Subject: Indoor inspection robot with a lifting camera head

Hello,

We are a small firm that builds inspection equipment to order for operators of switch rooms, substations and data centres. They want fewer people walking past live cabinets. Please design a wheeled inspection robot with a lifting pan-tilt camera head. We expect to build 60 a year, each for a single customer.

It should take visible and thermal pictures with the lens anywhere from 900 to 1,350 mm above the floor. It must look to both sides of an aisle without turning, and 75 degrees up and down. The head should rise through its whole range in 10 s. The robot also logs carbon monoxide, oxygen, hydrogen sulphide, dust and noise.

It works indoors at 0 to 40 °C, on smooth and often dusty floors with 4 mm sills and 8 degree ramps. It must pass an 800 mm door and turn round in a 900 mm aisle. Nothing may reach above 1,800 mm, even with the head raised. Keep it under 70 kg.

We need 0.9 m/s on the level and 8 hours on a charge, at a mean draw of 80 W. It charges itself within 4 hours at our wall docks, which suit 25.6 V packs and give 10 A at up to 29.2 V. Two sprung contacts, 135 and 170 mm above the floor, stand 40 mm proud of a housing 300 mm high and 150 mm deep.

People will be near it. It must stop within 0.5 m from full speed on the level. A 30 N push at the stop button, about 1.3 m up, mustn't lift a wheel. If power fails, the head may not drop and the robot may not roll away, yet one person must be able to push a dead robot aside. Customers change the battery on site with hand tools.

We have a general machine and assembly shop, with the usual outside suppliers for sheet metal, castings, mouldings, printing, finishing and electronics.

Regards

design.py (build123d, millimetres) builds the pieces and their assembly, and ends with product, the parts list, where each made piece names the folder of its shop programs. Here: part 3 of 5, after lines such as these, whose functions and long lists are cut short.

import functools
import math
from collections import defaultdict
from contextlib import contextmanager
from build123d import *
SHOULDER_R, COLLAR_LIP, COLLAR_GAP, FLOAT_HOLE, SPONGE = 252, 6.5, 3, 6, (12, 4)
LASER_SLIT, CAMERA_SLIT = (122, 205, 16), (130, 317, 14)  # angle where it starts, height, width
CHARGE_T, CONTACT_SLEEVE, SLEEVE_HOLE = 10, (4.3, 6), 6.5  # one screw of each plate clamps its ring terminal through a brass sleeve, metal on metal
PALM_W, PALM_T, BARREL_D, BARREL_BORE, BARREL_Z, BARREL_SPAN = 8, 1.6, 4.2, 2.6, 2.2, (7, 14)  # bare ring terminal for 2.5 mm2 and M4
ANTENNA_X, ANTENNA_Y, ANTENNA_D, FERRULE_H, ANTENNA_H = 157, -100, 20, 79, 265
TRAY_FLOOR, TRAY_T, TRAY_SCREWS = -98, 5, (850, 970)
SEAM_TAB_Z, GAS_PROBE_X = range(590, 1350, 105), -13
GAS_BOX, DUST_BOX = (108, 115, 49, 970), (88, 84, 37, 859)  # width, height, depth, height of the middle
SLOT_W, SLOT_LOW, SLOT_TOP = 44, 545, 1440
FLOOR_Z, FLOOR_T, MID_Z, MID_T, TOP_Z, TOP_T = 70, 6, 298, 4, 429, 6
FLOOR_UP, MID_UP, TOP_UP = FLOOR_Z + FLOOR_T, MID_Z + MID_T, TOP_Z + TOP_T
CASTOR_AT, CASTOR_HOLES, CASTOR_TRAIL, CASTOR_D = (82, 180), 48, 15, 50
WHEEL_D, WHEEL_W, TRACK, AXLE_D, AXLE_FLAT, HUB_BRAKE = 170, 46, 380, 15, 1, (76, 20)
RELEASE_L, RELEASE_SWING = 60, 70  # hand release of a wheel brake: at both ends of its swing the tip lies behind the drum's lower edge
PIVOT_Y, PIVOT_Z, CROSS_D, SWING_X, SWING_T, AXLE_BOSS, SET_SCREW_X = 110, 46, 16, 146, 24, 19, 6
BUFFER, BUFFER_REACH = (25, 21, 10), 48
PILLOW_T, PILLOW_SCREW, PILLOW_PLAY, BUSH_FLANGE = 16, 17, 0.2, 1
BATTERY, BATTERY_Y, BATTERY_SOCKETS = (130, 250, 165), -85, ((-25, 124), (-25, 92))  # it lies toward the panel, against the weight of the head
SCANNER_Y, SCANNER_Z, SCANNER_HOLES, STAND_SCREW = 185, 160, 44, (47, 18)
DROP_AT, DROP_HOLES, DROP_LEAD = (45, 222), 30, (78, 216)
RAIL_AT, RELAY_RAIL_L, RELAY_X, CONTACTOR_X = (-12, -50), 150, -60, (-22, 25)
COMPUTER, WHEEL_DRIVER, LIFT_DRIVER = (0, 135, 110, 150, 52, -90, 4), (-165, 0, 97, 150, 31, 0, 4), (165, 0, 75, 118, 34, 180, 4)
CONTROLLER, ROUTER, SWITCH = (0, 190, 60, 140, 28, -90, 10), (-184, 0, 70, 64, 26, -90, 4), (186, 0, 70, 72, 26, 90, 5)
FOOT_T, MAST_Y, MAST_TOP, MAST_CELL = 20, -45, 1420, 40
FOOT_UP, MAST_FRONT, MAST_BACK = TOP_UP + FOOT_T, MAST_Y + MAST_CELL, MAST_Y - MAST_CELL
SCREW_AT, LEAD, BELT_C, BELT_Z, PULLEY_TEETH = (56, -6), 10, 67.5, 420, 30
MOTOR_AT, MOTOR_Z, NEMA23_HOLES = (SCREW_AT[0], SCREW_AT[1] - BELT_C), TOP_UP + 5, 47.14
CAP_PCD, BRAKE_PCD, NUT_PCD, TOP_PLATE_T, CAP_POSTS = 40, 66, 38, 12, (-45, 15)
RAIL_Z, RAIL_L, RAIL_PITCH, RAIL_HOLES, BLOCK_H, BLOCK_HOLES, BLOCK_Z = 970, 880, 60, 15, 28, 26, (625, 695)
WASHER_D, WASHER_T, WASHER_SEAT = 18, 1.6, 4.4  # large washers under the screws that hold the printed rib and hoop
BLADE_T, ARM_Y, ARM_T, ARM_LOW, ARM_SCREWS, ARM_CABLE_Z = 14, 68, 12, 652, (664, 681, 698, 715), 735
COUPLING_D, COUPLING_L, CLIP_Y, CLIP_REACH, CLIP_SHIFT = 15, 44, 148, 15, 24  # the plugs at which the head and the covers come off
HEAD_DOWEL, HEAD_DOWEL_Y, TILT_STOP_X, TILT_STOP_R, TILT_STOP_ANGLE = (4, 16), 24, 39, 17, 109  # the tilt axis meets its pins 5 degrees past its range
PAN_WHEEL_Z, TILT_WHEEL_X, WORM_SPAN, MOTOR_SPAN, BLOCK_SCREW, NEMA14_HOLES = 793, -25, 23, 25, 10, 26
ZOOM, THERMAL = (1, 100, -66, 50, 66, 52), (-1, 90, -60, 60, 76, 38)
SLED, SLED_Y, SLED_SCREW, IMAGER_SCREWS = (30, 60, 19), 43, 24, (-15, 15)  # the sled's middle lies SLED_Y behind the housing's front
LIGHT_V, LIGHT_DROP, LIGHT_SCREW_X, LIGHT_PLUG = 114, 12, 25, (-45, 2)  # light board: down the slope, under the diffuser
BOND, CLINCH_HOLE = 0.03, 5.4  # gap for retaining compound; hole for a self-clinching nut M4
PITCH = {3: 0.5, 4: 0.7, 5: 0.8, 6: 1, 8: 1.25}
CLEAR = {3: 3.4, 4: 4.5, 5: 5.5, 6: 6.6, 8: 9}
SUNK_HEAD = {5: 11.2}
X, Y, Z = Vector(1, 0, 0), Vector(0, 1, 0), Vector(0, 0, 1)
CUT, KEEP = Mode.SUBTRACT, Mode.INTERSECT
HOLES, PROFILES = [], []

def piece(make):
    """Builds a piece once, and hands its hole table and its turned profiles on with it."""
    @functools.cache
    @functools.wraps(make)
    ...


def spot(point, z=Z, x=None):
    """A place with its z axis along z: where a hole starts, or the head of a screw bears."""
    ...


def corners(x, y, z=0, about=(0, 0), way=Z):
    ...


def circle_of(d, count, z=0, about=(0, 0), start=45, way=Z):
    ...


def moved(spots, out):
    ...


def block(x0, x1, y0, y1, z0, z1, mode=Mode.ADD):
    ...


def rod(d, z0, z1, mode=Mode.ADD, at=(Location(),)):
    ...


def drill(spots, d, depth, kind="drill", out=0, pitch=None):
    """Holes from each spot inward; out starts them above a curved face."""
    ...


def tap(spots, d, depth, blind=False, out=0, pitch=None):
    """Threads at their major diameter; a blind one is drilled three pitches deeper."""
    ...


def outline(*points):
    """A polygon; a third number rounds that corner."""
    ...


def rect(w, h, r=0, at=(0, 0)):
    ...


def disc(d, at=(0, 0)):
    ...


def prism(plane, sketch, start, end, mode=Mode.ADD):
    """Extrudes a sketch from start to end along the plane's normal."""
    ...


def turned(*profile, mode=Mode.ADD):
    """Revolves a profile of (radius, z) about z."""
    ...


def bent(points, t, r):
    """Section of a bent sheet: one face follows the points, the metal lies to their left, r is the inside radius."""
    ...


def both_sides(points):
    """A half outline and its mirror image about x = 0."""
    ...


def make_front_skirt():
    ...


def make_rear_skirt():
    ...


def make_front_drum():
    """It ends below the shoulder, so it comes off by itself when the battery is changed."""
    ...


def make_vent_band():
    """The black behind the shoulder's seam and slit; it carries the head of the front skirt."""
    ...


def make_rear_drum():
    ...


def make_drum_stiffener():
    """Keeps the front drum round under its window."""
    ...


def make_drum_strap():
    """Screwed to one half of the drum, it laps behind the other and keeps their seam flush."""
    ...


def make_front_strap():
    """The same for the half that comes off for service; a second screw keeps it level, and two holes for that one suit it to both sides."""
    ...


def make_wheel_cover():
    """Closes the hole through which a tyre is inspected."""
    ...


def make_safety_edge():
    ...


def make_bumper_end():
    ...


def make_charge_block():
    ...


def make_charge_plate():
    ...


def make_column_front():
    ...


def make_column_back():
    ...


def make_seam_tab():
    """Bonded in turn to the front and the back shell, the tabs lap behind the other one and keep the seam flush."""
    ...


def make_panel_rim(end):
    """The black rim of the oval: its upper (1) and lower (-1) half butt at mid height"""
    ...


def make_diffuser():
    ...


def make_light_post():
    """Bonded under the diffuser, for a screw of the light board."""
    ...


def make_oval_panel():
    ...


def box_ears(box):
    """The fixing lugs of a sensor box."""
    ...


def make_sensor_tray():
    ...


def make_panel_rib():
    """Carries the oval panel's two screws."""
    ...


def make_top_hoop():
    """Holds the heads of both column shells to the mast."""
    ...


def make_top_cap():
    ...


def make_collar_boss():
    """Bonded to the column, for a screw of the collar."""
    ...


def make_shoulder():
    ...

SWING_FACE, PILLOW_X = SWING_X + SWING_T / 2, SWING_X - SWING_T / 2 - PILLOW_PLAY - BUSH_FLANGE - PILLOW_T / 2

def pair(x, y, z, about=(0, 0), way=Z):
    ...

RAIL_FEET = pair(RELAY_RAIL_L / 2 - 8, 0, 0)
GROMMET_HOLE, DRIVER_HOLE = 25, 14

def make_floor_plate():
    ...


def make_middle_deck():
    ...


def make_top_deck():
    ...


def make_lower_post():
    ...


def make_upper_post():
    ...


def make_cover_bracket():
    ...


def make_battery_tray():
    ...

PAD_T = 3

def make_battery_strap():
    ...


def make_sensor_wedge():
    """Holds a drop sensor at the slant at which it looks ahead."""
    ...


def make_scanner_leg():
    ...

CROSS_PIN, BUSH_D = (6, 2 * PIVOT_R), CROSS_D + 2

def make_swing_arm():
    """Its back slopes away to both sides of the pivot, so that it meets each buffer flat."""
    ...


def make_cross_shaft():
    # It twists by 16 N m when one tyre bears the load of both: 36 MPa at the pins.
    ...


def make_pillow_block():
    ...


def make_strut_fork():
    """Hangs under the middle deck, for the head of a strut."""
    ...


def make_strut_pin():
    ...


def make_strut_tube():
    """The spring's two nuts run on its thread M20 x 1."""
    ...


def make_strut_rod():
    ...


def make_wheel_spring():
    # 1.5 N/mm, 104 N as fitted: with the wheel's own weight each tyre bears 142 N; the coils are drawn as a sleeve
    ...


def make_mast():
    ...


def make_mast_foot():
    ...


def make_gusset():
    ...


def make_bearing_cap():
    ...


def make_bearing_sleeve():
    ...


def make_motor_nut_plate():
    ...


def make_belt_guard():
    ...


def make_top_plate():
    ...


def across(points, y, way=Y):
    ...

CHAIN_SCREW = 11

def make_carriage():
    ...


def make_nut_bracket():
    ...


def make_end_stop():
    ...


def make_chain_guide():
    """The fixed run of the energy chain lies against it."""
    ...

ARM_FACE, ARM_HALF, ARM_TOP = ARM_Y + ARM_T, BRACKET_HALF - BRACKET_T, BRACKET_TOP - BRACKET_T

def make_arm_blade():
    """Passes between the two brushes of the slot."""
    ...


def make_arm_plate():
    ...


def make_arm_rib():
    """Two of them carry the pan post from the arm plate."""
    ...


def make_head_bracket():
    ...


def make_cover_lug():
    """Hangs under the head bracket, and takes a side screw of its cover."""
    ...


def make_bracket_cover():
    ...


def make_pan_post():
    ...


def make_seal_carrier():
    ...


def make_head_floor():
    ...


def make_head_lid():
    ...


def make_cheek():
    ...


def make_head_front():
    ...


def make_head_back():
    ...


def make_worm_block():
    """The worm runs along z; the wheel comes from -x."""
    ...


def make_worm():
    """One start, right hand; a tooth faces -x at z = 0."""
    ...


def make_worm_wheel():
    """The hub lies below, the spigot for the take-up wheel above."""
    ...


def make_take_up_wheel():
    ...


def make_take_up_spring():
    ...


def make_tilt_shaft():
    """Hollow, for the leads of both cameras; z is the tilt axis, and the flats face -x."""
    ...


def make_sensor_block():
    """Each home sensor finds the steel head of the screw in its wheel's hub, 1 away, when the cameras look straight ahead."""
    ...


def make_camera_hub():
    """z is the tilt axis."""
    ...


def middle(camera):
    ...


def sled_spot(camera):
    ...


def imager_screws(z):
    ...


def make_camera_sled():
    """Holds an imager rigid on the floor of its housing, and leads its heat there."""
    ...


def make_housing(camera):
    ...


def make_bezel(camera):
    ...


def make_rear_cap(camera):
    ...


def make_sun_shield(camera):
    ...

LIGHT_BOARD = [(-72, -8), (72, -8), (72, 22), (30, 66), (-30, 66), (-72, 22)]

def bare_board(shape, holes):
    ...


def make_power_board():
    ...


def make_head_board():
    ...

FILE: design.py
@piece
def make_light_board():
    return bare_board(outline(*LIGHT_BOARD), pair(LIGHT_SCREW_X, 0, 1.6))


# ================================================================ standard parts
CAP_HEAD = {3: (5.5, 2.5), 4: (7, 3), 5: (8.5, 4), 6: (10, 5), 8: (13, 6)}  # head, key
BUTTON_HEAD = {3: (5.7, 1.65, 2), 4: (7.6, 2.2, 2.5), 5: (9.5, 2.75, 3)}  # head, its height, key
# Bore, outside, width, and the diameter where the two rings meet.
BEARINGS = {"624": (4, 13, 5, 6.9), "6000": (10, 26, 8, 15.1), "6802": (15, 24, 5, 17.9), "6804": (20, 32, 7, 23.8), "7001": (12, 28, 8, 17.1)}
HERE = Location()


def hexagon(flats):
    with BuildSketch() as shape:
        RegularPolygon(flats / 2, 6, major_radius=False)
    return shape.sketch


def stud(at, d, pitch, length):
    """A male thread from a spot inward."""
    rod(d, -length, 0, at=[at])
    HOLES.append(dict(kind="stud", at=at.position, along=-Plane(at).z_dir, d=d, depth=length, pitch=pitch))


@piece
def make_cap_screw(d, length):
    head, key = CAP_HEAD[d]
    with BuildPart() as screw:
        turned((0, -length), (d / 2, -length), (d / 2, 0), (head / 2, 0), (head / 2, d), (0, d))
        prism(Plane.XY, hexagon(key), d / 2, d, CUT)
    return screw.part


@piece
def make_button_screw(d, length):
    head, high, key = BUTTON_HEAD[d]
    with BuildPart() as screw:
        turned((0, -length), (d / 2, -length), (d / 2, 0), (head / 2, 0), (head / 2, 0.15 * high), (0.4 * head, 0.65 * high), (0.22 * head, high), (0, high))
        prism(Plane.XY, hexagon(key), 0.4 * high, high, CUT)
    return screw.part


@piece
def make_sunk_screw(d, length):
    r, head = d / 2, SUNK_HEAD[d] / 2
    with BuildPart() as screw:
        turned((0, -length), (r, -length), (r, r - head), (head, 0), (0, 0))
        prism(Plane.XY, hexagon(BUTTON_HEAD[d][2]), -0.4 * d, 0, CUT)
    return screw.part


@piece
def make_set_screw(d, length):
    with BuildPart() as screw:
        turned((0, -length), (0.4 * d, -length), (d / 2, 0.1 * d - length), (d / 2, 0), (0, 0))
        prism(Plane.XY, hexagon(d / 2), -0.4 * length, 0, CUT)
    return screw.part


@piece
def make_tapping_screw():
    with BuildPart() as screw:
        turned((0, -13), (0.3, -13), (1.45, -10.7), (1.45, 0), (2.75, 0), (2.75, 1.4), (1.8, 2.4), (0, 2.4))
        prism(Plane.XY, rect(3, 0.7) + rect(0.7, 3), 1, 2.4, CUT)
    return screw.part


@piece
def make_nut(d, pitch, flats, high):
    with BuildPart() as nut:
        prism(Plane.XY, hexagon(flats), 0, high)
        tap([Pos(0, 0, high)], d, high, pitch=pitch)
    return nut.part


@piece
def make_shaft_nut(d, outside, high):
    with BuildPart() as nut:
        rod(outside, 0, high)
        rod(3, 0, high, CUT, circle_of(outside, 4))
        tap([Pos(0, 0, high)], d, high, pitch=1)
    return nut.part


@piece
def make_ring(bore, outside, start, end):
    with BuildPart() as ring:
        rod(outside, start, end)
        if bore:
            rod(bore, start, end, CUT)
    return ring.part


@piece
def make_ring_terminal():
    neck, end = BARREL_SPAN
    with BuildPart() as lug:
        prism(Plane.XY, disc(PALM_W) + outline((0, -PALM_W / 2), (PALM_W / 2, -PALM_W / 2), (neck + 1, -1), (neck + 1, 1), (PALM_W / 2, PALM_W / 2), (0, PALM_W / 2)), 0, PALM_T)
        prism(Plane.YZ, disc(BARREL_D, (0, BARREL_Z)), neck, end)
        prism(Plane.YZ, disc(BARREL_BORE, (0, BARREL_Z)), neck + 1, end, CUT)
        rod(CONTACT_SLEEVE[0], 0, PALM_T, CUT)
    return lug.part


@piece
def make_dowel(d, length):
    with BuildPart() as dowel:
        turned((0, 0), (0.4 * d, 0), (d / 2, 0.1 * d), (d / 2, length - 0.1 * d), (0.4 * d, length), (0, length))
    return dowel.part


@piece
def make_spring_pin(d, length):
    """ISO 8752, closed to its hole; the slot faces -y, in the line of the load."""
    r, wall, taper, slot = d / 2, d / 5, 1.3, 0.7
    with BuildPart() as pin:
        turned((r - wall, 0), (r - wall / 2, 0), (r, taper), (r, length - taper), (r - wall / 2, length), (r - wall, length))
        block(-slot / 2, slot / 2, -d, 0, 0, length, CUT)
    return pin.part


CLIP_T, CLIP_W = 1, 12


@piece
def make_p_clip():
    """Its loop lies at +x of the screw, and on the side of the screw's head."""
    r = COUPLING_D / 2
    with BuildPart() as clip:
        band = disc(2 * (r + CLIP_T), (CLIP_REACH, r + CLIP_T)) + rect(CLIP_REACH + 6, 2 * CLIP_T, at=(CLIP_REACH / 2 - 3, CLIP_T))
        prism(Plane.XZ, band - disc(2 * r, (CLIP_REACH, r + CLIP_T)), -CLIP_W / 2, CLIP_W / 2)
        drill([Pos(0, 0, 2 * CLIP_T)], 5.3, 2 * CLIP_T)
    return clip.part


@piece
def make_coupling():
    """A plug and its socket, screwed together at z = 0."""
    r = COUPLING_D / 2
    half = [(r, 1), (r, 11), (r - 1.5, 12), (r, 13), (r, COUPLING_L - 10), (4, COUPLING_L), (0, COUPLING_L)]
    with BuildPart() as coupling:
        turned(*[(x, -z) for x, z in half[::-1]], (r - 1, 0), *half)
    return coupling.part


@piece
def make_e_clip():
    with BuildPart() as clip:
        prism(Plane.XY, disc(12) - disc(6) - rect(8, 5.3, at=(-4, 0)), 0, 0.7)
    return clip.part


@piece
def make_circlip():
    with BuildPart() as clip:
        prism(Plane.XY, disc(12.5, (0, 0.4)) + rect(8, 3.6, 1, (0, -6)) - disc(9.6) - rect(2.4, 8, at=(0, -6)), 0, 1)
        drill(pair(2.6, 0, 1, (0, -6.4)), 1.5, 1)
    return clip.part


@piece
def make_key():
    with BuildPart() as key:
        prism(Plane.XY, rect(10, 3, 1.49), 0, 3)
    return key.part


@piece
def make_bush():
    with BuildPart() as bush:
        turned((CROSS_D / 2, BUSH_FLANGE), (12, BUSH_FLANGE), (12, 0), (BUSH_D / 2, 0), (BUSH_D / 2, 0.8 - PILLOW_T), (BUSH_D / 2 - 0.5, -PILLOW_T), (CROSS_D / 2, -PILLOW_T))
    return bush.part


BUFFER_PLATE = (BUFFER[0] - 2, 2)


@piece
def make_buffer_stud():
    with BuildPart() as plate:
        rod(BUFFER_PLATE[0], -BUFFER_PLATE[1], 0)
        stud(spot((0, 0, 0), -Z), 6, PITCH[6], 18)
    return plate.part


@piece
def make_buffer():
    d, tip, high = BUFFER
    with BuildPart() as rubber:
        turned((0, -high), (tip / 2, -high, 1.5), (d / 2, 0), (0, 0))
        rod(BUFFER_PLATE[0], -BUFFER_PLATE[1], 0, CUT)
    return rubber.part


@piece
def make_standoff(d, flats, high, male):
    with BuildPart() as standoff:
        prism(Plane.XY, Rot(0, 0, 30) * hexagon(flats), 0, high)
        if male:
            stud(HERE, d, PITCH[d], male)
        tap([Pos(0, 0, high)], d, 6 if male else high)
    return standoff.part


@piece
def make_slot_nut(d):
    with BuildPart() as nut:
        prism(Plane.YZ, outline(*both_sides([(4.35, -6.4), (6.75, -4), (6.75, 0), (3.9, 0), (3.9, 1.2)])), -8, 14)
        with Locations((11.6, 0, -5.95)):
            Sphere(1.75)  # sprung ball
        tap([Pos(0, 0, 1.2)], d, 7.6)
    return nut.part


@piece
def make_grommet(panel):
    r = GROMMET_HOLE / 2
    with BuildPart() as grommet:
        turned((9.5, 2), (r + 2, 2), (r + 2, 0), (r, 0), (r, -panel), (r + 1, -panel), (r, -panel - 2), (9.5, -panel - 2))
    return grommet.part


@piece
def make_cable_bush(length):
    with BuildPart() as bush:
        turned((4.2, 1), (6, 1), (6, 0), (4.95, 0), (4.95, -length), (4.2, -length), (3.75, 0.6 - length), (3.75, 0.4))
    return bush.part


@piece
def make_clinch_nut():
    with BuildPart() as nut:
        turned((0, -1.4), (CLINCH_HOLE / 2, -1.4), (CLINCH_HOLE / 2, 0), (3.95, 0), (3.95, 2.6), (0, 2.6))
        tap([Pos(0, 0, 2.6)], 4, 4)
    return nut.part


@piece
def make_rivet_nut():
    # Its small countersunk head lies flush. Setting folds the neck to a collar behind the sheet; it is drawn unset
    with BuildPart() as nut:
        turned((2.15, -0.05), (3.45, -0.05), (3, -0.5), (3, -9.1), (2.6, -9.5), (0, -9.5), (0, -4.5), (2.15, -4.5))
        tap([Pos(0, 0, -4.5)], 4, 5)
    return nut.part


@piece
def make_lip_seal(shaft, outside):
    r, rim = shaft / 2, outside / 2
    with BuildPart() as seal:
        turned((r + 0.5, 0), (rim, 0), (rim, 4), (rim - 0.8, 4), (rim - 0.8, 1), (r + 1.2, 1), (r + 1.2, 3.4), (r + 0.5, 3.4), (r, 2.8), (r, 2.4))
    return seal.part


# ================================================================ bought units of the base
HUB_MIDDLE, RIM_D, HUB_BRAKE_Z, AXLE_END = TRACK / 2, 132, WHEEL_W / 2 + 0.5, SWING_FACE - SWING_T - 1
RELEASE_Z, RELEASE_T, RELEASE_GROOVE = HUB_BRAKE_Z + 13, 3, 2


@piece
def make_hub_stator():
    """z is the axle, outward from the tyre's middle; the flat faces -x."""
    shoulder, end = SWING_FACE - HUB_MIDDLE, AXLE_END - HUB_MIDDLE
    with BuildPart() as stator:
        turned((0, end), (AXLE_D / 2 - 0.6, end), (AXLE_D / 2 - 0.02, end + 0.6), (AXLE_D / 2 - 0.02, shoulder), (10, shoulder), (10, -17), (55, -17), (55, 17), (10, 17), (10, HUB_BRAKE_Z), (0, HUB_BRAKE_Z))
        block(-10, AXLE_FLAT - AXLE_D / 2, -8, 8, end, shoulder - 2, CUT)
    return stator.part


@piece
def make_hub_rotor():
    half = WHEEL_W / 2
    with BuildPart() as rotor:
        turned((10.05, -half), (22, -half), (26, 2 - half), (RIM_D / 2, 2 - half), (RIM_D / 2, half - 2), (26, half - 2), (22, half), (10.05, half), (10.05, 17.1), (55.5, 17.1), (55.5, -17.1), (10.05, -17.1))
        rod(7, 0, 1.5, at=circle_of(116, 8, half - 2))
    return rotor.part

@piece
def make_hub_brake():
    """It stands on the axle's outer end, and its springs clamp a disc of the rotor; its lead runs through the axle."""
    d, length = HUB_BRAKE
    with BuildPart() as brake:
        turned((0, HUB_BRAKE_Z), (d / 2, HUB_BRAKE_Z), (d / 2, HUB_BRAKE_Z + length, 2), (0, HUB_BRAKE_Z + length))
        prism(Plane.XY, disc(d + 2) - disc(d - 2 * RELEASE_GROOVE), RELEASE_Z - 0.05, RELEASE_Z + RELEASE_T + 0.05, CUT)
    return brake.part


@piece
def make_brake_lever():
    """A cam ring on the brake: swung over by a finger, it lifts the armature and latches."""
    d = HUB_BRAKE[0]
    with BuildPart() as lever:
        handle = Rot(0, 0, RELEASE_SWING / 2) * rect(RELEASE_L + 6, 12, 5.9, (-RELEASE_L / 2 - 3, 0))
        prism(Plane.XY, disc(d + 8) + handle - disc(d - 2 * RELEASE_GROOVE + 0.1), RELEASE_Z, RELEASE_Z + RELEASE_T)
    return lever.part


@piece
def make_tyre():
    with BuildPart() as tyre:
        turned((RIM_D / 2, -WHEEL_W / 2), (WHEEL_D / 2, -WHEEL_W / 2, 9), (WHEEL_D / 2, WHEEL_W / 2, 9), (RIM_D / 2, WHEEL_W / 2))
        for z in (-7, 7):
            turned((WHEEL_D / 2 - 2, z - 1), (WHEEL_D, z - 1), (WHEEL_D, z + 1), (WHEEL_D / 2 - 2, z + 1), mode=CUT)
    return tyre.part


CASTOR_AXLE = spot((-CASTOR_TRAIL, 0, CASTOR_D / 2 - FLOOR_Z), Y)


@piece
def make_castor_plate():
    with BuildPart() as plate:
        prism(Plane.XY, rect(60, 60, 5), -2, 0)
        turned((0, -2), (14.4, -2), (18.4, -5.95), (4, -5.95), (4, -12.1), (5.8, -12.1), (3.6, -14), (0, -14))  # upper race and king pin
        drill(corners(CASTOR_HOLES / 2, CASTOR_HOLES / 2), 6.2, 2)
    return plate.part


@piece
def make_castor_fork():
    x, z = CASTOR_AXLE.position.X, CASTOR_AXLE.position.Z
    with BuildPart() as fork:
        prism(Plane.YZ, bent(both_sides([(14.5, -60), (14.5, -10)]), 2, 3), -40, 30)
        prism(Plane.XZ, outline((20, -10), (-20, -10), (x - 9, z - 8, 7), (x + 4, z - 8, 7), (20, -18)), -20, 20, KEEP)
        turned((0, -10), (20, -10), (18.4, -6), (0, -6))  # lower race
        rod(8.2, -14, 0, CUT)
        rod(6, -17, 17, at=[CASTOR_AXLE])
        for start in (-18.4, 14.5):
            prism(Plane(CASTOR_AXLE), hexagon(9.6), start, start + 3.9)
    return fork.part


@piece
def make_castor_wheel():
    half = [(3.05, 12.3), (7.4, 12.3), (7.4, 4), (16.5, 4), (16.5, 10), (CASTOR_D / 2, 10, 3)]
    with BuildPart() as wheel:
        turned(*half, *[(r, -z, *edge) for r, z, *edge in half[::-1]])
    return wheel.part


@piece
def make_battery():
    w, length, h = BATTERY
    with BuildPart() as battery:
        prism(Plane.XY, rect(w, length, 5), 0, h)
        for at, size in zip(BATTERY_SOCKETS, ((16, 24), (12, 12))):  # power, and the gauge's data
            prism(Plane.YZ, rect(*size, at=at), -w / 2 - 10, 0)
    return battery.part


SCANNER_SIDE, SCAN_Z = 60, LASER_SLIT[1] - SCANNER_Z


@piece
def make_scanner():
    with BuildPart() as scanner:
        prism(Plane.XY, rect(SCANNER_SIDE, SCANNER_SIDE, 6), 0, SCAN_Z - 14)
        turned((0, 0), (27, 0), (27, SCAN_Z - 12), (24, SCAN_Z + 12), (24, SCAN_Z + 15, 2), (0, SCAN_Z + 15))
        tap(corners(SCANNER_HOLES / 2, SCANNER_HOLES / 2, way=-Z), 3, 6)
    return scanner.part


@piece
def make_drop_sensor():
    with BuildPart() as sensor:
        prism(Plane.XY, rect(DROP_HOLES + 8, 10, 4), 0, 3)
        prism(Plane.XY, rect(20, 18, 2), 0, 16)
        rod(12, 16, 18)  # lens
        drill(pair(DROP_HOLES / 2, 0, 3), CLEAR[3], 3)
    return sensor.part


@piece
def make_sonar():
    with BuildPart() as sonar:
        turned((0, -16), (10.4, -16), (10.9, -15), (10.9, 0), (12.5, 0), (12, 1.5), (7.5, 1.5), (7.5, 1), (0, 1))
    return sonar.part


@piece
def make_depth_camera():
    middle = CAMERA_SLIT[1] - MID_UP
    with BuildPart() as camera:
        prism(Plane.XZ, rect(90, 2 * middle, 10, (0, middle)), -12.5, 12.5)
        drill(across([(x, middle) for x in (-30, -8, 12, 32)], 12.5), 9, 1)
        tap(pair(22.5, 0, 0, way=-Z), 4, 8)
    return camera.part


@piece
def make_gyroscope():
    with BuildPart() as gyroscope:
        prism(Plane.XY, rect(80, 36, 4), 0, 2)
        prism(Plane.XY, rect(54, 36, 3), 0, 24)
        drill(pair(34, 0, 2), CLEAR[4], 2)
    return gyroscope.part


@piece
def make_din_rail():
    with BuildPart() as rail:
        prism(Plane.YZ, outline(*both_sides([(13.5, 0), (13.5, 6.5), (17.5, 6.5), (17.5, 7.5), (12.5, 7.5), (12.5, 1)])), -RELAY_RAIL_L / 2, RELAY_RAIL_L / 2)  # EN 60715, 35 x 7.5
        drill(moved(RAIL_FEET, 1), CLEAR[4], 1)
    return rail.part


# Width along the rail, length, height of the terminals, height, and length of the front.
SAFETY_RELAY, CONTACTOR = (22.5, 98, 70, 100, 60), (45, 58, 56, 76, 30)


@piece
def make_rail_unit(unit):
    w, length, terminals, h, front = unit
    with BuildPart() as case:
        prism(Plane.YZ, outline(*both_sides([(length / 2, 3), (length / 2, terminals), (front / 2, terminals), (front / 2, h)])), -w / 2, w / 2)
        prism(Plane.YZ, outline(*both_sides([(17.9, 3), (17, 5.5), (17, 6.45), (17.55, 6.45), (17.55, 20), (16, 20), (16, 7.5)])), -w, w, CUT)
        for side in (-1, 1):
            block(-w, w, side * 19, side * 21, 3, 20, CUT)  # two latches snap under the rail's lips
    return case.part


SOCKET_OUT = 8


def sockets(unit):
    """Where the plugs go in; z points along the lead."""
    _, _, w, length, h, _, count = unit
    return [spot((w / 2 + SOCKET_OUT, (k - (count - 1) / 2) * (length - 8) / count, h / 2), X) for k in range(count)]


@piece
def make_unit(unit):
    """A ribbed case with two flanges and a row of keyed sockets."""
    _, _, w, length, h, *_ = unit
    with BuildPart() as case:
        prism(Plane.XY, rect(w, length + 24, 4), 0, 2)
        prism(Plane.XY, rect(w, length, 2), 0, h)
        prism(Plane.XY, Sketch() + [rect(4, length - 12, at=(x, 0)) for x in range(12 - w // 2, w // 2 - 8, 9)], h - 4, h, CUT)
        for socket in sockets(unit):
            _, y, z = socket.position
            block(w / 2, w / 2 + SOCKET_OUT, y - 6, y + 6, z - 5, z + 5)
        drill(corners(w / 2 - 12, length / 2 + 6, 2), CLEAR[4], 2)
    return case.part


# ================================================================ bought units of the lift
RAIL_SCREWS = [(k - RAIL_HOLES // 2) * RAIL_PITCH for k in range(RAIL_HOLES)]


def rail_section(play=0):
    return outline(*both_sides([(7.5 + play, 0), (7.5 + play, 4), (5.5 + play, 6), (5.5 + play, 9 - play), (7.5 + play, 11 - play), (7.5 + play, 15 + play)]))


@piece
def make_rail():
    with BuildPart() as rail:
        prism(Plane.YZ, rail_section(), -RAIL_L / 2, RAIL_L / 2)
        drill([Pos(x, 0, 15) for x in RAIL_SCREWS], CLEAR[4], 15)
        drill([Pos(x, 0, 15) for x in RAIL_SCREWS], 7.5, 5.3)
    return rail.part


@piece
def make_rail_block():
    with BuildPart() as slider:
        block(-19.7, 19.7, -17, 17, 4.3, BLOCK_H)
        block(-30.7, 30.7, -16.5, 16.5, 4.5, BLOCK_H - 1)  # end caps with wipers
        prism(Plane.YZ, rail_section(0.03), -31, 31, CUT)
        tap(corners(BLOCK_HOLES / 2, BLOCK_HOLES / 2, BLOCK_H), 4, 5)
    return slider.part


SLEEVE_Z, KEY_Z, CIRCLIP_Z, SCREW_TOP = TOP_UP, MAST_TOP + 24, MAST_TOP + 8, MAST_TOP + 32
PULLEY_HUB, PULLEY_L, PULLEY_MIDDLE, PULLEY_PD = 7.5, 20.2, 13.85, PULLEY_TEETH * 3 / math.pi
# The sensor in the belt guard finds the steel head of the screw in the screw pulley's hub, 1 away, once a turn
SCREW_SENSOR, SENSOR_GRIP = spot((SCREW_AT[0] + 15.5, SCREW_AT[1], BELT_Z - PULLEY_MIDDLE + PULLEY_HUB / 2), -X), 12.5


@piece
def make_ball_screw():
    """Bought with its ends machined."""
    nut, low = SLEEVE_Z - 8, SLEEVE_Z - 28
    with BuildPart() as screw:
        turned((0, low), (4.5, low), (5, low + 0.5), (5, nut), (6, nut), (6, FOOT_UP), (8, FOOT_UP), (8, MAST_TOP), (5, MAST_TOP),
               (5, CIRCLIP_Z), (4.8, CIRCLIP_Z), (4.8, CIRCLIP_Z + 1.1), (5, CIRCLIP_Z + 1.1), (5, SCREW_TOP - 0.5), (4.5, SCREW_TOP), (0, SCREW_TOP))
        stud(Pos(0, 0, nut + 10), 12, 1, 10)
        prism(Plane.XZ, rect(3, 10, 1.49, (0, KEY_Z)), -6, -3.2, CUT)  # keyway for the brake
        block(4.5, 6, -4, 4, low, low + 8, CUT)  # flat for the pulley
    return screw.part


@piece
def make_ball_nut():
    with BuildPart() as nut:
        prism(Plane.XY, disc(48) & rect(48, 40), -10, 0)
        rod(27.98, 0, 47)
        rod(16.1, -10, 47, CUT)
        drill(circle_of(NUT_PCD, 4), CLEAR[5], 10)
    return nut.part


@piece
def make_pulley(bore):
    tip = PULLEY_PD / 2 - 0.38
    groove = outline((tip + 0.3, 1), (tip - 1.28, 0.92, 0.88), (tip - 1.28, -0.92, 0.88), (tip + 0.3, -1))
    with BuildPart() as pulley:
        rod(20, 0, PULLEY_HUB)
        rod(32, 0, 1.2, at=[Pos(0, 0, PULLEY_HUB), Pos(0, 0, PULLEY_L - 1.2)])
        prism(Plane.XY, disc(2 * tip) - [Rot(0, 0, 360 * k / PULLEY_TEETH) * groove for k in range(PULLEY_TEETH)], PULLEY_HUB + 1.2, PULLEY_L - 1.2)
        rod(bore, 0, PULLEY_L, CUT)
        tap([spot((10, 0, PULLEY_HUB / 2), X)], 4, 11 - bore / 2)
    return pulley.part


@piece
def make_belt():
    """HTD 3M, round two equal pulleys at x = 0 and x = BELT_C."""
    r, half = PULLEY_PD / 2, BELT_C + math.pi * PULLEY_PD / 2
    def point(s, out):
        flip, s = divmod(s, half)
        turn = max(s - BELT_C, 0) / r
        x, y = min(s, BELT_C) + (r + out) * math.sin(turn), (r + out) * math.cos(turn)
        return (BELT_C - x, -y) if flip else (x, y)
    tooth = [(-1, 0), (-0.8, 0.55), (-0.3, 1.1), (0.3, 1.1), (0.8, 0.55), (1, 0)]
    inside = [point((k + 0.5) * 3 + u, -0.37 - deep) for k in range(round(2 * half / 3)) for u, deep in tooth]
    with BuildPart() as belt:
        prism(Plane.XY, rect(BELT_C + PULLEY_PD + 1.6, PULLEY_PD + 1.6, r + 0.79, (BELT_C / 2, 0)) - outline(*inside[::-1]), -4.5, 4.5)
    return belt.part


# Side, length, pilot, its height, shaft, its length.
NEMA23, NEMA14 = (56.4, 76, 38.1, 1.6, 8, 21), (35, 34, 22, 2, 5, 22)


@piece
def make_stepper(frame):
    side, length, pilot, boss, shaft, _ = frame
    with BuildPart() as motor:
        block(-side / 2, side / 2, -side / 2, side / 2, -length, 0)
        chamfer(motor.edges().filter_by(Axis.Z), side / 16)
        rod(pilot, 0, boss)
        rod(shaft + 0.1, -10, boss, CUT)
        if frame is NEMA23:
            for corner in corners(side / 2, side / 2):
                prism(Plane(corner), rect(19, 19, 4.5), -length, -5, CUT)
            drill(corners(NEMA23_HOLES / 2, NEMA23_HOLES / 2), 5.1, 5)
        else:
            tap(corners(NEMA14_HOLES / 2, NEMA14_HOLES / 2), 3, 4)
    return motor.part


@piece
def make_stepper_shaft(frame):
    """The flat faces -x."""
    r, length = frame[4] / 2, frame[5]
    with BuildPart() as shaft:
        turned((0, -9.95), (r, -9.95), (r, length - 0.4), (r - 0.4, length), (0, length))
        block(-r, 0.5 - r, -r, r, length - 15, length, CUT)
    return shaft.part


BRAKE_H = 37


@piece
def make_brake():
    with BuildPart() as brake:
        turned((9.5, 0), (38, 0), (38, 5), (9.5, 5))
        turned((9.5, 10.55), (38, 10.55), (38, BRAKE_H - 0.8), (37.2, BRAKE_H), (9.5, BRAKE_H))
        rod(7, 0, 12, at=circle_of(BRAKE_PCD, 3, start=90))
        drill(circle_of(BRAKE_PCD, 3, BRAKE_H, start=90), 4.3, BRAKE_H)
    return brake.part


@piece
def make_brake_disc():
    with BuildPart() as rotor:
        turned((5, 5.15), (28.5, 5.15), (28.5, 10.4), (9, 10.4), (9, 19), (5, 19))
        block(-1.5, 1.5, 0, 6.4, 5, 19, CUT)
    return rotor.part


@piece
def make_proximity_switch(d, pitch, length):
    """The sensing face lies at z = 0, the barrel below."""
    with BuildPart() as switch:
        stud(HERE, d, pitch, length)
    return switch.part


@piece
def make_chain_end():
    with BuildPart() as end:
        prism(Plane.XY, rect(2 * CHAIN_SCREW + 10, 20, 2), 0, 3)
        prism(Plane.XZ, rect(14, 16, at=(0, 11)) - rect(11, 12, at=(0, 11)), -10, 10)
        drill(pair(CHAIN_SCREW, 0, 3), CLEAR[4], 3)
    return end.part


BRUSH_T = 5


@piece
def make_brush():
    """The bristles of the two strips meet in the middle of the slot; where blade and leads part them they are left out"""
    edge, low, top, parted = SLOT_W / 2, ARM_SCREWS[0] - 9, ARM_TOP, BLADE_T / 2
    with BuildPart() as brush:
        block(edge, edge + 8, -BRUSH_T / 2, BRUSH_T / 2, SLOT_LOW, SLOT_TOP)
        prism(Plane.XZ, outline((0, SLOT_LOW), (edge, SLOT_LOW), (edge, SLOT_TOP), (0, SLOT_TOP), (0, top + 12), (parted, top), (parted, low), (0, low - 12)), -0.75, 0.75)
    return brush.part


# ================================================================ bought units of the head
SLIP_RING_L = 20


@piece
def make_slip_ring():
    with BuildPart() as capsule:
        turned((0, -SLIP_RING_L), (6.2, -SLIP_RING_L), (6.2, 0), (2.55, 0), (2.55, -2), (4.05, -2), (4.05, -18), (0, -18))
    return capsule.part


@piece
def make_slip_rotor():
    with BuildPart() as rotor:
        turned((0, -17.95), (4, -17.95), (4, -2.05), (2.5, -2.05), (2.5, 3), (0, 3))
    return rotor.part


@piece
def make_imager(camera):
    """Its lens looks along +y from z = 0."""
    x, front, (w, length, lens) = middle(camera), camera[3], (50, 84, 42) if camera is ZOOM else (38, 50, 28)
    with BuildPart() as imager:
        block(x - w / 2, x + w / 2, front - 14 - length, front - 14, -w / 2, w / 2)
        block(x - 15, x + 15, front - 64, front - 18, sled_spot(camera).position.Z + SLED[2], 0)
        rod(lens, -14, -1, at=[spot((x, front, 0), Y)])
        tap([sled_spot(camera) * s for s in imager_screws(SLED[2])], 3, 6)
    return imager.part


# ================================================================ bought fittings on the outside
STOP_RISE, STOP_DEEP, STOP_TRAVEL = 39, 47, 5


@piece
def make_stop_body():
    with BuildPart() as body:
        turned((0, 0), (14.75, 0), (14.75, 11, 1.2), (9.15, 11), (9.15, 5), (0, 5))
        stud(HERE, 22, 1.5, 13)
    return body.part


@piece
def make_stop_head():
    with BuildPart() as head:
        turned((0, 10.2), (9.1, 10.2), (9.1, 20), (15, 20, 1.5), (15, STOP_RISE, 9.5), (0, STOP_RISE))
    return head.part


@piece
def make_stop_contacts():
    with BuildPart() as contacts:
        prism(Plane.XY, rect(29.5, 29.5, 2), -19, -13)
        for side in (-1, 1):
            block(side * 0.15, side * 9.85, -19, 19, -STOP_DEEP, -19)
    return contacts.part


@piece
def make_push_button(d):
    with BuildPart() as button:
        turned((0, 0), (d / 2 + 1.5, 0), (d / 2 + 0.8, 2), (d / 2 - 2, 2), (d / 2 - 2, 1), (d / 2 - 2.3, 1), (d / 2 - 2.3, 2.3), (0, 2.3))
        stud(HERE, d, 1, 15)
        rod(d - 3, -28, -15)
    return button.part


@piece
def make_antenna_base():
    r = ANTENNA_D / 2
    with BuildPart() as base:
        turned((0, 0), (r + 1, 0), (r + 1, 5), (r - 2, 7), (r - 2, 14), (r, 15), (r, 32), (r - 1.5, 33), (r - 1.5, 38), (r + 0.5, 40), (r + 0.5, FERRULE_H), (0, FERRULE_H))
        stud(HERE, 16, 1, 12)
    return base.part


@piece
def make_antenna_rod():
    with BuildPart() as radome:
        turned((0, FERRULE_H), (ANTENNA_D / 2, FERRULE_H), (ANTENNA_D / 2, ANTENNA_H, 3), (0, ANTENNA_H))
    return radome.part


EAR_T, GAS_CELLS, GAS_CELL_D = 4, ((-27, 27), (12, 27), (-27, -11)), 31


def box_spot(box):
    return spot((0, TRAY_FLOOR, box[3]), -Y, X)


@piece
def make_sensor_box(box):
    """A wall box with lugs, a screwed lid and a probe below; z stands off the wall."""
    w, h, deep, _ = box
    ears = [box_spot(box).inverse() * ear for ear in box_ears(box)]
    with BuildPart() as case:
        prism(Plane.XY, rect(w, h, 7), 0, deep)
        fillet(case.edges().group_by(Axis.Z)[-1], 3)
        prism(Plane.XY, rect(w + 2, h + 2) - rect(w - 1.2, h - 1.2, 6.4), deep - 13, deep - 12, CUT)  # seam of the lid
        for ear in ears:
            prism(Plane.XY, rect(18, 13, 5, (ear.position.X * (1 - 3 / (w / 2 + 6)), ear.position.Y)), 0, EAR_T)
        drill(moved(ears, EAR_T), 3.4, EAR_T)
        drill(corners(w / 2 - 8, h / 2 - 8, deep), 6, 3)
        prism(Plane(spot((GAS_PROBE_X * (box is GAS_BOX), -h / 2, deep - 24), -Y)), hexagon(14), 0, 9)
        if box is DUST_BOX:
            for y in (-22, -14, -6):
                prism(Plane.XY, rect(52, 2.5, 1.2, (0, y)), deep - 1, deep, CUT)  # air inlet
    return case.part


@piece
def make_gas_cell():
    r = GAS_CELL_D / 2
    with BuildPart() as cell:
        turned((0, 0), (r, 0), (r, 6), (r - 1.5, 7.5), (r - 4, 7.5), (r - 4, 6), (0, 6))
    return cell.part


# ================================================================ parts list
AL, AL_SHEET, AL_PROFILE, STEEL, STAINLESS = "aluminium 6061-T6", "aluminium 5052-H32", "aluminium 6063-T6", "mild steel S235", "stainless steel 303"
WHITE, WHITE_PLASTIC, BLACK, BLACK_PLASTIC, ZINC, ALU = "#f2efe6 paint", "#f2efe6 plastic", "black paint", "black plastic", "zinc steel", "aluminium"
PARTS = {}


def made(name, material, finish, make, *sizes, **words):
    PARTS[name] = (make, sizes, dict(folder=name.lower().replace(" ", "_").replace("-", "_"), material=material, finish=finish, **words))


def bought(name, sold_as, material, finish, grams, make, *sizes, **words):
    PARTS[name] = (make, sizes, dict(bought=sold_as, material=material, finish=finish, grams=grams, **words))


def standard(name, sold_as, make, *sizes, **words):
    PARTS[name] = (make, sizes, dict(bought=sold_as, **words))
    return name


def cap(d, length):
    return standard(f"Cap screw M{d}x{length}", f"ISO4762 M{d}x{length}", make_cap_screw, d, length)


def button(d, length):
    return standard(f"Button screw M{d}x{length}", f"ISO7380 M{d}x{length}", make_button_screw, d, length, finish="stainless steel")


def grub(d, length):
    return standard(f"Set screw M{d}x{length}", f"ISO4026 M{d}x{length}", make_set_screw, d, length)


made("Floor plate", STEEL, BLACK, make_floor_plate)
made("Middle deck", AL_SHEET, ALU, make_middle_deck)
made("Top deck", AL_SHEET, ALU, make_top_deck)
made("Lower post", AL, ALU, make_lower_post)
made("Upper post", AL, ALU, make_upper_post)
made("Cover bracket", STEEL, ZINC, make_cover_bracket)
made("Battery tray", STEEL, ZINC, make_battery_tray)
made("Battery strap", STEEL, ZINC, make_battery_strap)
made("Scanner leg", STEEL, ZINC, make_scanner_leg)
made("Sensor wedge", "PA12", "grey plastic", make_sensor_wedge)
made("Swing arm", AL, ALU, make_swing_arm)
made("Cross shaft", STAINLESS, "stainless steel", make_cross_shaft)
made("Pillow block", AL, ALU, make_pillow_block)
made("Strut fork", AL, ALU, make_strut_fork)
made("Strut pin", STAINLESS, "stainless steel", make_strut_pin)
made("Strut tube", "brass C360", "brass", make_strut_tube)
made("Strut rod", "alloy steel 42CrMo4", "blackened steel", make_strut_rod)
made("Wheel spring", "spring steel", "blackened steel", make_wheel_spring)
made("Mast", AL_PROFILE, ALU, make_mast)
made("Mast foot", AL, ALU, make_mast_foot)
made("Gusset", STEEL, ZINC, make_gusset)
made("Bearing cap", STEEL, ZINC, make_bearing_cap)
made("Bearing sleeve", STAINLESS, "stainless steel", make_bearing_sleeve)
made("Motor nut plate", STEEL, ZINC, make_motor_nut_plate)
made("Belt guard", "PA12", "grey plastic", make_belt_guard)
made("Top plate", AL, ALU, make_top_plate)
made("Carriage", AL, ALU, make_carriage)
made("Nut bracket", AL, ALU, make_nut_bracket)
made("End stop", STEEL, ZINC, make_end_stop)
made("Chain guide", STEEL, ZINC, make_chain_guide)
made("Front drum", AL_SHEET, BLACK, make_front_drum)
made("Vent band", AL_SHEET, BLACK, make_vent_band)
made("Rear drum", AL_SHEET, BLACK, make_rear_drum)
made("Drum stiffener", AL_SHEET, ALU, make_drum_stiffener)
made("Drum strap", AL_SHEET, ALU, make_drum_strap)
made("Front strap", AL_SHEET, ALU, make_front_strap)
made("Wheel cover", AL_SHEET, BLACK, make_wheel_cover)
made("Bumper end", "PA12", "#c8c8c4 paint", make_bumper_end)
made("Charge block", "PA12", BLACK, make_charge_block)
made("Charge plate", "copper", "nickel", make_charge_plate)
made("Front skirt", "ABS", WHITE_PLASTIC, make_front_skirt)
made("Rear skirt", "ABS", WHITE_PLASTIC, make_rear_skirt)
made("Shoulder", "ABS", WHITE_PLASTIC, make_shoulder)
made("Column front", "ABS", WHITE_PLASTIC, make_column_front)
made("Column back", "ABS", WHITE_PLASTIC, make_column_back)
made("Seam tab", "PA12", "grey plastic", make_seam_tab)
made("Oval panel", "ABS", WHITE_PLASTIC, make_oval_panel)
made("Upper rim", "ABS", BLACK_PLASTIC, make_panel_rim, 1)
made("Lower rim", "ABS", BLACK_PLASTIC, make_panel_rim, -1)
made("Diffuser", "acrylic", "#ffffff plastic", make_diffuser)
made("Light post", "PA12", "white plastic", make_light_post)
made("Sensor tray", "PA12", BLACK, make_sensor_tray)
made("Panel rib", "PA12", "grey plastic", make_panel_rib)
made("Collar boss", "PA12", "grey plastic", make_collar_boss)
made("Top hoop", "ASA", BLACK_PLASTIC, make_top_hoop)
made("Top cap", "ASA", BLACK_PLASTIC, make_top_cap)
made("Arm blade", AL, ALU, make_arm_blade)
made("Arm plate", AL, WHITE, make_arm_plate)
made("Arm rib", AL, ALU, make_arm_rib)
made("Head bracket", AL_SHEET, WHITE, make_head_bracket)
made("Cover lug", STEEL, ZINC, make_cover_lug)
made("Bracket cover", "PA12", WHITE, make_bracket_cover)
made("Pan post", AL, ALU, make_pan_post)
made("Seal carrier", AL, ALU, make_seal_carrier)
made("Head floor", AL, WHITE, make_head_floor)
made("Head lid", AL, WHITE, make_head_lid)
made("Cheek", AL, WHITE, make_cheek)
made("Head front", AL_SHEET, WHITE, make_head_front)
made("Head back", AL_SHEET, WHITE, make_head_back)
made("Worm block", AL, ALU, make_worm_block)
made("Worm", "alloy steel 42CrMo4", "steel", make_worm)
made("Worm wheel", "phosphor bronze", "bronze", make_worm_wheel)
made("Take-up wheel", "phosphor bronze", "bronze", make_take_up_wheel)
made("Take-up spring", "spring steel", "steel", make_take_up_spring, flexible=True)
made("Tilt shaft", STAINLESS, "stainless steel", make_tilt_shaft)
made("Sensor block", STEEL, ZINC, make_sensor_block)
made("Camera sled", AL, ALU, make_camera_sled)
made("Camera hub", AL, ALU, make_camera_hub)
for kind, camera in (("Zoom", ZOOM), ("Thermal", THERMAL)):
    made(f"{kind} housing", AL_PROFILE, WHITE, make_housing, camera)
    made(f"{kind} bezel", "PA12", WHITE, make_bezel, camera)
    made(f"{kind} rear cap", "PA12", WHITE, make_rear_cap, camera)
    made(f"{kind} sun shield", AL_SHEET, WHITE, make_sun_shield, camera)
made("Power board", "FR4", "green", make_power_board)
made("Head board", "FR4", "green", make_head_board)
made("Light board", "FR4", "white", make_light_board)

HUB_MOTOR = "hub motor 24 V 150 W, 5 N m, with encoder, 170 x 46 tyre and spring-applied 5 N m brake with latching hand release"
RUBBER_BUFFER = "rubber foot with stud 25 x 10, M6 x 18, 28 kg"
CASTOR = f"short-trail swivel castor for guided vehicles, trail {CASTOR_TRAIL}, with 50 x 20 rubber wheel on a 60 x 60 plate, 40 kg"
BALL_SCREW = "ball screw and nut 16 x 10, thread 965 long, 10.8 kN, ends machined"
LIFT_MOTOR = "closed-loop stepper motor NEMA 23 with encoder, D shaft 8, 1.2 N m, 24 V 2.8 A"
HEAD_MOTOR = "stepper motor NEMA 14, D shaft 5, 0.18 N m, 0.8 A, for a 24 V chopper driver"
BRAKE = "spring-applied brake 2 N m, 24 V, bore 10, 76 x 37, flange"
STOP = "emergency stop button for a 22 mm hole, red 30 mm head, twist release, 2 NC 3 A"
ANTENNA = "fibreglass antenna 2.4 and 5 GHz, 20 x 265, bulkhead stud M16"
GAS = "gas transmitter for CO, O2 and H2S, 12 V 1 W, RS-485"
SLIP_RING = "capsule slip ring 12.4, 12 ways of 2 A, for Ethernet"
bought("Hub stator", HUB_MOTOR, "steel", "steel", 1400, make_hub_stator)
bought("Hub rotor", HUB_MOTOR, "aluminium", BLACK, 1050, make_hub_rotor)
bought("Hub brake", HUB_MOTOR, "steel", ZINC, 520, make_hub_brake)
bought("Brake lever", HUB_MOTOR, "steel", "blackened steel", 40, make_brake_lever)
bought("Tyre", HUB_MOTOR, "rubber", "black rubber", 450, make_tyre)
bought("Castor plate", CASTOR, ZINC, ZINC, 86, make_castor_plate)
bought("Castor fork", CASTOR, ZINC, ZINC, 93, make_castor_fork)
bought("Castor wheel", CASTOR, "rubber", "grey", 33, make_castor_wheel)
bought("Bush", "flanged plain bush 16 x 18 x 17, flange 24, plastic", "filled pa6 with solid lubricant", "dark grey plastic", 1.6, make_bush)
bought("Buffer stud", RUBBER_BUFFER, ZINC, ZINC, 9.86, make_buffer_stud)
bought("Buffer", RUBBER_BUFFER, "rubber", "black rubber", 4, make_buffer)
bought("Battery", "battery pack LiFePO4 25.6 V 30 Ah with protection circuit, thermistor, 30 A fuse and a gauge on RS-485", "ABS", "#2456a8 plastic", 7000, make_battery)
bought("Laser scanner", "safety laser scanner 270 degrees, 10 m, selectable protective fields to 4 m on two OSSD outputs, 10-30 V 4 W, Ethernet", "PC", BLACK_PLASTIC, 250, make_scanner)
bought("Drop sensor", "infrared time-of-flight drop sensor, range to 1 m, 12 V 0.3 W", "ABS", BLACK_PLASTIC, 12, make_drop_sensor)
bought("Ultrasonic sensor", "ultrasonic range sensor 22 mm, flanged, 5 V 0.1 W", "ABS", BLACK_PLASTIC, 12, make_sonar)
bought("Depth camera", "depth camera 5 V 2 W, USB", "aluminium", "dark grey paint", 90, make_depth_camera)
bought("Gyroscope", "gyroscope module with a two-axis inclinometer, 5 V 0.3 W, CAN", "aluminium", "dark grey paint", 70, make_gyroscope)
bought("Relay rail", "top-hat rail EN 60715 35 x 7.5, 150 long", ZINC, ZINC, 52, make_din_rail)
bought("Safety relay", "configurable safety relay 18-30 V 2 W, inputs for a two-channel stop button, two 8k2 safety edges, an OSSD pair, enable, reset and feedback, 3 contacts", "PA6", "yellow plastic", 190, make_rail_unit, SAFETY_RELAY)
bought("Contactor", "contactor for a top-hat rail, 3 poles of 20 A DC, mirror contact, coil 17-30 V 2 W", "PA6", "grey plastic", 290, make_rail_unit, CONTACTOR)
bought("Computer", "fanless industrial computer 9-36 V 25 W", "aluminium", "dark grey paint", 1000, make_unit, COMPUTER)
bought("Wheel driver", "two-axis servo driver 20-36 V, 15 A each, CAN", "aluminium", BLACK, 450, make_unit, WHEEL_DRIVER)
bought("Lift driver", "closed-loop stepper driver 20-50 V 5 A, CAN", "aluminium", BLACK, 270, make_unit, LIFT_DRIVER)
bought("Motion controller", "motion controller 12 V 2 W with Ethernet, CAN, RS-485, 16 inputs of which 4 are analogue, and 8 outputs", "aluminium", "grey paint", 220, make_unit, CONTROLLER)
bought("Router", "industrial wireless router 12 V 4 W", "steel", "grey paint", 200, make_unit, ROUTER)
bought("Network switch", "Ethernet switch 12 V 2 W", "steel", "grey paint", 180, make_unit, SWITCH)
bought("Middle grommet", "rubber grommet for a 25 mm hole, bore 19, 4 mm panel", "rubber", "black rubber", 3, make_grommet, MID_T, flexible=True)
bought("Top grommet", "rubber grommet for a 25 mm hole, bore 19, 6 mm panel", "rubber", "black rubber", 3.5, make_grommet, TOP_T, flexible=True)
bought("Safety edge", "self-adhesive safety edge switch 20 x 21, 24 V", "rubber EPDM", "black rubber", 110, make_safety_edge)
bought("Rail", "profile rail 15, 880 long", "bearing steel", "ground steel", 1276, make_rail)
bought("Rail block", "carriage for profile rail 15, standard, 11.4 kN", "bearing steel", "ground steel", 180, make_rail_block)
bought("Ball screw", BALL_SCREW, "bearing steel", "bright steel", 1480, make_ball_screw)
bought("Ball nut", BALL_SCREW, "bearing steel", "grey steel", 241, make_ball_nut)
bought("Screw lock nut", "bearing lock nut M12x1, 22 x 8", "steel", "blackened steel", 16, make_shaft_nut, 12, 22, 8)
for use in ("Pan", "Tilt", "Spring"):
    bought(f"{use} lock nut", "bearing lock nut M20x1, 30 x 6", "steel", "blackened steel", 17, make_shaft_nut, 20, 30, 6)
bought("Motor pulley", "timing pulley HTD 3M, 30 teeth, 9 mm belt, bore 8", "aluminium 6061", ALU, 24, make_pulley, 8)
bought("Screw pulley", "timing pulley HTD 3M, 30 teeth, 9 mm belt, bore 10", "aluminium 6061", ALU, 23, make_pulley, 10)
bought("Belt", "timing belt round-tooth 3 mm, 9 wide, endless, 225 long, 75 teeth", "rubber", "black rubber", 4.4, make_belt, flexible=True)
bought("Lift motor", LIFT_MOTOR, "laminated steel", BLACK, 790, make_stepper, NEMA23)
bought("Lift motor shaft", LIFT_MOTOR, STAINLESS, "ground steel", 12, make_stepper_shaft, NEMA23)
bought("Head motor", HEAD_MOTOR, "laminated steel", BLACK, 170, make_stepper, NEMA14)
bought("Head motor shaft", HEAD_MOTOR, STAINLESS, "ground steel", 4.8, make_stepper_shaft, NEMA14)
bought("Brake", BRAKE, STEEL, ZINC, 764, make_brake)
bought("Brake disc", BRAKE, "steel hub, aluminium disc with linings", "black linings", 53, make_brake_disc)
bought("Key", "parallel key DIN6885 A 3 x 3 x 10, steel C45", "steel C45", "bright steel", 0.66, make_key)
bought("Cross pin", "slotted spring pin ISO 8752 6 x 28, heavy duty, 26.04 kN", "spring steel", "oiled spring steel", 3.7, make_spring_pin, *CROSS_PIN)
bought("Circlip", "shaft circlip DIN 471 10 x 1, groove 9.6 x 1.1", "spring steel", "blackened spring steel", 0.43, make_circlip, flexible=True)
bought("Limit sensor", "inductive proximity sensor M8x1, 3 mm on steel and aluminium alike, 10-30 V 0.2 W", "brass", "nickel", 9, make_proximity_switch, 8, 1, 30)
bought("Home sensor", "inductive proximity sensor M5x0.5, 1.5 mm, NPN, 10-30 V 0.1 W", "stainless steel 304", "stainless steel", 3, make_proximity_switch, 5, 0.5, 24)
bought("Chain end", "end bracket of energy chain 14 x 16", "PA6", BLACK_PLASTIC, 7, make_chain_end)
bought("Brush", "self-adhesive strip brush 30 x 5 with bristles 22 long, 895 long", "PA6", BLACK_PLASTIC, 50, make_brush, flexible=True)
bought("Power coupling", "in-line connector M12, A-coded, 5 poles of 4 A, plug and socket", "PA6", BLACK_PLASTIC, 32, make_coupling)
bought("Ethernet coupling", "in-line connector M12, D-coded, 4 poles, screened, plug and socket", "PA6", "nickel", 40, make_coupling)
bought("Signal coupling", "in-line connector M12, A-coded, 8 poles of 2 A, plug and socket", "PA6", BLACK_PLASTIC, 32, make_coupling)
bought("Charge coupling", "in-line connector M12, T-coded, 4 poles of 12 A, plug and socket", "PA6", BLACK_PLASTIC, 40, make_coupling)
bought("Contact sleeve", "round spacer M4 x 10, bore 4.3, outside 6, nickel-plated brass", "brass", "nickel", 1.2, make_ring, *CONTACT_SLEEVE, -CHARGE_T, 0)
bought("Ring terminal", "bare ring terminal 2.5 mm2, M4", "copper, tinned", "tin", 1.2, make_ring_terminal)
bought("Sponge washer", "self-adhesive sponge rubber washer 12 x 4.5 x 4, EPDM foam", "foam", "black rubber", 0.1, make_ring, CLEAR[4], SPONGE[0], 0, SPONGE[1])
bought("P-clip", "P-clip for 15 mm, 12 wide, M5, zinc steel", ZINC, ZINC, 7, make_p_clip)
bought("Warning label", "self-adhesive round label 60 x 0.3, polycarbonate, printed with a warning not to lean on the column", "PC", "yellow plastic", 1, make_ring, 0, 60, 0, 0.3)

for d in (4, 5, 6):
    bought(f"Slot nut M{d}", f"T-slot nut for profile, slot 8, M{d}, drop-in with ball, steel", "mild steel", ZINC, 13.8, make_slot_nut, d)
bought("Large washer", "large washer ISO7093 M6, 18 x 1.6, zinc steel", "mild steel", ZINC, 2.8, make_ring, 6.4, WASHER_D, 0, WASHER_T)
bought("Flush rivet nut", "blind rivet nut M4, small countersunk head, sheet 0.5-2.5, steel", ZINC, ZINC, 1.1, make_rivet_nut)
bought("Clinch nut", "self-clinching nut M4 for a 5.4 hole in 2 mm sheet, steel", ZINC, ZINC, 0.8, make_clinch_nut)
bought("Cable bush", "rubber cable bush for a 10 mm hole, bore 7.5", "rubber", "black rubber", 0.3, make_cable_bush, 5, flexible=True)
bought("Floor bush", "rubber cable bush for a 10 mm hole, bore 7.5, 8 long", "rubber", "black rubber", 0.4, make_cable_bush, FLOOR_T + 2, flexible=True)
bought("Home sensor nut", "hex lock nut M5x0.5, 7 across flats, 2.5 high", "stainless steel 304", "stainless steel", 0.5, make_nut, 5, 0.5, 7, 2.5)
bought("Board standoff", "male-female hexagon standoff M3 x 10 + 6, 5.5 across flats, brass", "brass", "brass", 2.2, make_standoff, 3, 5.5, 10, 6)
bought("Head standoff", "hexagon standoff M3 x 10, female-female, 5.5 across flats, brass", "brass", "brass", 1.8, make_standoff, 3, 5.5, 10, 0)
bought("Pan seal", "rotary shaft seal 24 x 30 x 4, nbr", "rubber NBR", "black rubber", 1.5, make_lip_seal, 24, 30)
bought("Tilt seal", "rotary shaft seal 15 x 22 x 4, nbr", "rubber NBR", "black rubber", 1, make_lip_seal, 15, 22)
bought("Slip ring", SLIP_RING, "PC", BLACK_PLASTIC, 8, make_slip_ring)
bought("Slip ring rotor", SLIP_RING, "PC", BLACK_PLASTIC, 2, make_slip_rotor)
bought("Zoom camera", "block camera 32x zoom, 12 V 5 W, Ethernet, with a second video input", "aluminium", BLACK, 280, make_imager, ZOOM)
bought("Thermal camera", "thermal imager 384 x 288, 12 V 2 W, video output", "aluminium", BLACK, 120, make_imager, THERMAL)
bought("Zoom window", "glass window 52 x 3", "glass", "clear", 16, make_ring, 0, ZOOM[5], 0, 3)
bought("Thermal window", "germanium window 38 x 3", "glass", "#20242c paint", 18, make_ring, 0, THERMAL[5], 0, 3)
bought("Stop button body", STOP, "pa6", BLACK_PLASTIC, 14, make_stop_body)
bought("Stop button head", STOP, "pa6", "#c0181e plastic", 9, make_stop_head)
bought("Stop button nut", STOP, "pa6", "grey plastic", 4, make_nut, 22, 1.5, 25, 6)
bought("Stop button contacts", STOP, "pa6", "grey plastic", 28, make_stop_contacts)
bought("Power button", "black latching push button switch for a 22 mm hole, 5 A", "stainless steel 304", "blackened steel", 34, make_push_button, 22)
bought("Reset button", "black momentary push button switch for a 16 mm hole, 3 A", "stainless steel 304", "blackened steel", 16, make_push_button, 16)
bought("Lock nut M22", "hex lock nut M22x1, 26 across flats, 2.5 high", "brass", "nickel", 4, make_nut, 22, 1, 26, 2.5)
bought("Lock nut M16", "hex lock nut M16x1, 19 across flats, 2.5 high", "brass", "nickel", 2.4, make_nut, 16, 1, 19, 2.5)
bought("Antenna base", ANTENNA, "aluminium", "chrome", 60, make_antenna_base)
bought("Antenna rod", ANTENNA, "glass-fibre tube", "#8c8c84 plastic", 45, make_antenna_rod)
bought("Gas sensor", GAS, "ABS", WHITE_PLASTIC, 260, make_sensor_box, GAS_BOX)
bought("Gas cell", GAS, "sintered bronze", "#6b5a2c paint", 12, make_gas_cell)
bought("Dust sensor", "PM2.5 dust and noise transmitter, 12 V 1 W, RS-485", "ABS", WHITE_PLASTIC, 150, make_sensor_box, DUST_BOX)
standard("Tapping screw", "TAPPING 2.9x13", make_tapping_screw)
standard("Insert", "INSERT M4x6", make_ring, 4, 5, -6, 0)
standard("Nylon washer", "NYLON M4", make_ring, 4.3, 9, 0, 0.8)
standard("Nut M4", "ISO4032 M4", make_nut, 4, 0.7, 7, 3.2)
standard("Sensor nut", "ISO4035 M8x1", make_nut, 8, 1, 13, 4)
standard("Dowel", "ISO2338 6x20", make_dowel, 6, 20)
standard("Countersunk screw M5x16", "ISO10642 M5x16", make_sunk_screw, 5, 16)
standard("Head dowel", "ISO2338 4x16", make_dowel, *HEAD_DOWEL)
standard("E-clip", "DIN6799 6", make_e_clip)
standard("Rubber pad", "FOOT 10x3", make_ring, 0, 10, -PAD_T, 0)
for size, (bore, outside, width, split) in BEARINGS.items():
    for ring, span in (("inner", (bore, split)), ("outer", (split + 0.06, outside))):
        if size == "7001":
            bought(f"Bearing {size} {ring}", "angular contact bearing 7001, 12 x 28 x 8", "bearing steel", "ground steel", 8 if ring == "inner" else 14, make_ring, *span, 0, width)
        else:
            standard(f"Bearing {size} {ring}", f"BEARING {size}", make_ring, *span, 0, width)

# ================================================================ putting it together
# Set screws, and the screws of castors, suspension, carriage, arm, worm drives and the ball screw's pulley, are set in medium thread-locking compound.
# The shoulder's screws have a nylon patch on the thread, which does its ABS no harm.
PLACES, BODIES, JOINS, JOINTS, LOOPS, SPRINGS, STOPS = defaultdict(list), defaultdict(list, frame=[]), [], [], [], [], []
BENCH = [dict(at=HERE, body="frame", steps=[])]


def world(point):
    return tuple((BENCH[-1]["at"] * Pos(point)).position)


def heading(way):
    return tuple(round(v, 6) + 0 for v in Vector(world(way)) - Vector(world((0, 0, 0))))


def place(name, at, body=None):
    PLACES[name].append(BENCH[-1]["at"] * at)
    copy = f"{name}-{len(PLACES[name])}"
    BODIES[body or BENCH[-1]["body"]].append(copy)
    return copy


def step(copies, way, travel, **words):
    BENCH[-1]["steps"].append({"put": copies, "from": heading(way * math.copysign(1, travel)), "travel": abs(travel), **words})


def fit(name, spots=(HERE,), travel=20, way=None, body=None, on=None, by=None, **words):
    """Puts a copy on each spot. It comes down the spot's z axis (up, if travel is negative) or from way; by is its join to on."""
    copies, ways = [place(name, s, body) for s in spots], [way or Plane(s).z_dir for s in spots]
    for side in dict.fromkeys(map(heading, ways)):
        alike = [k for k, w in enumerate(ways) if heading(w) == side]
        step([copies[k] for k in alike], ways[alike[0]], travel, **words)
    if by:
        JOINS.extend([copy, on if isinstance(on, str) else on[k], by] for k, copy in enumerate(copies))
    return copies


def fit_unit(parts, at=HERE, travel=20, way=None):
    """The parts of one bought unit, each with its body, go in together."""
    copies = [place(name, at, body) for name, body in parts.items()]
    step(copies, way or Plane(at).z_dir, travel)
    return copies


def screws(name, spots, body=None):
    return fit(name, spots, PARTS[name][1][1] + 2 if PARTS[name][1] else 15, body=body)
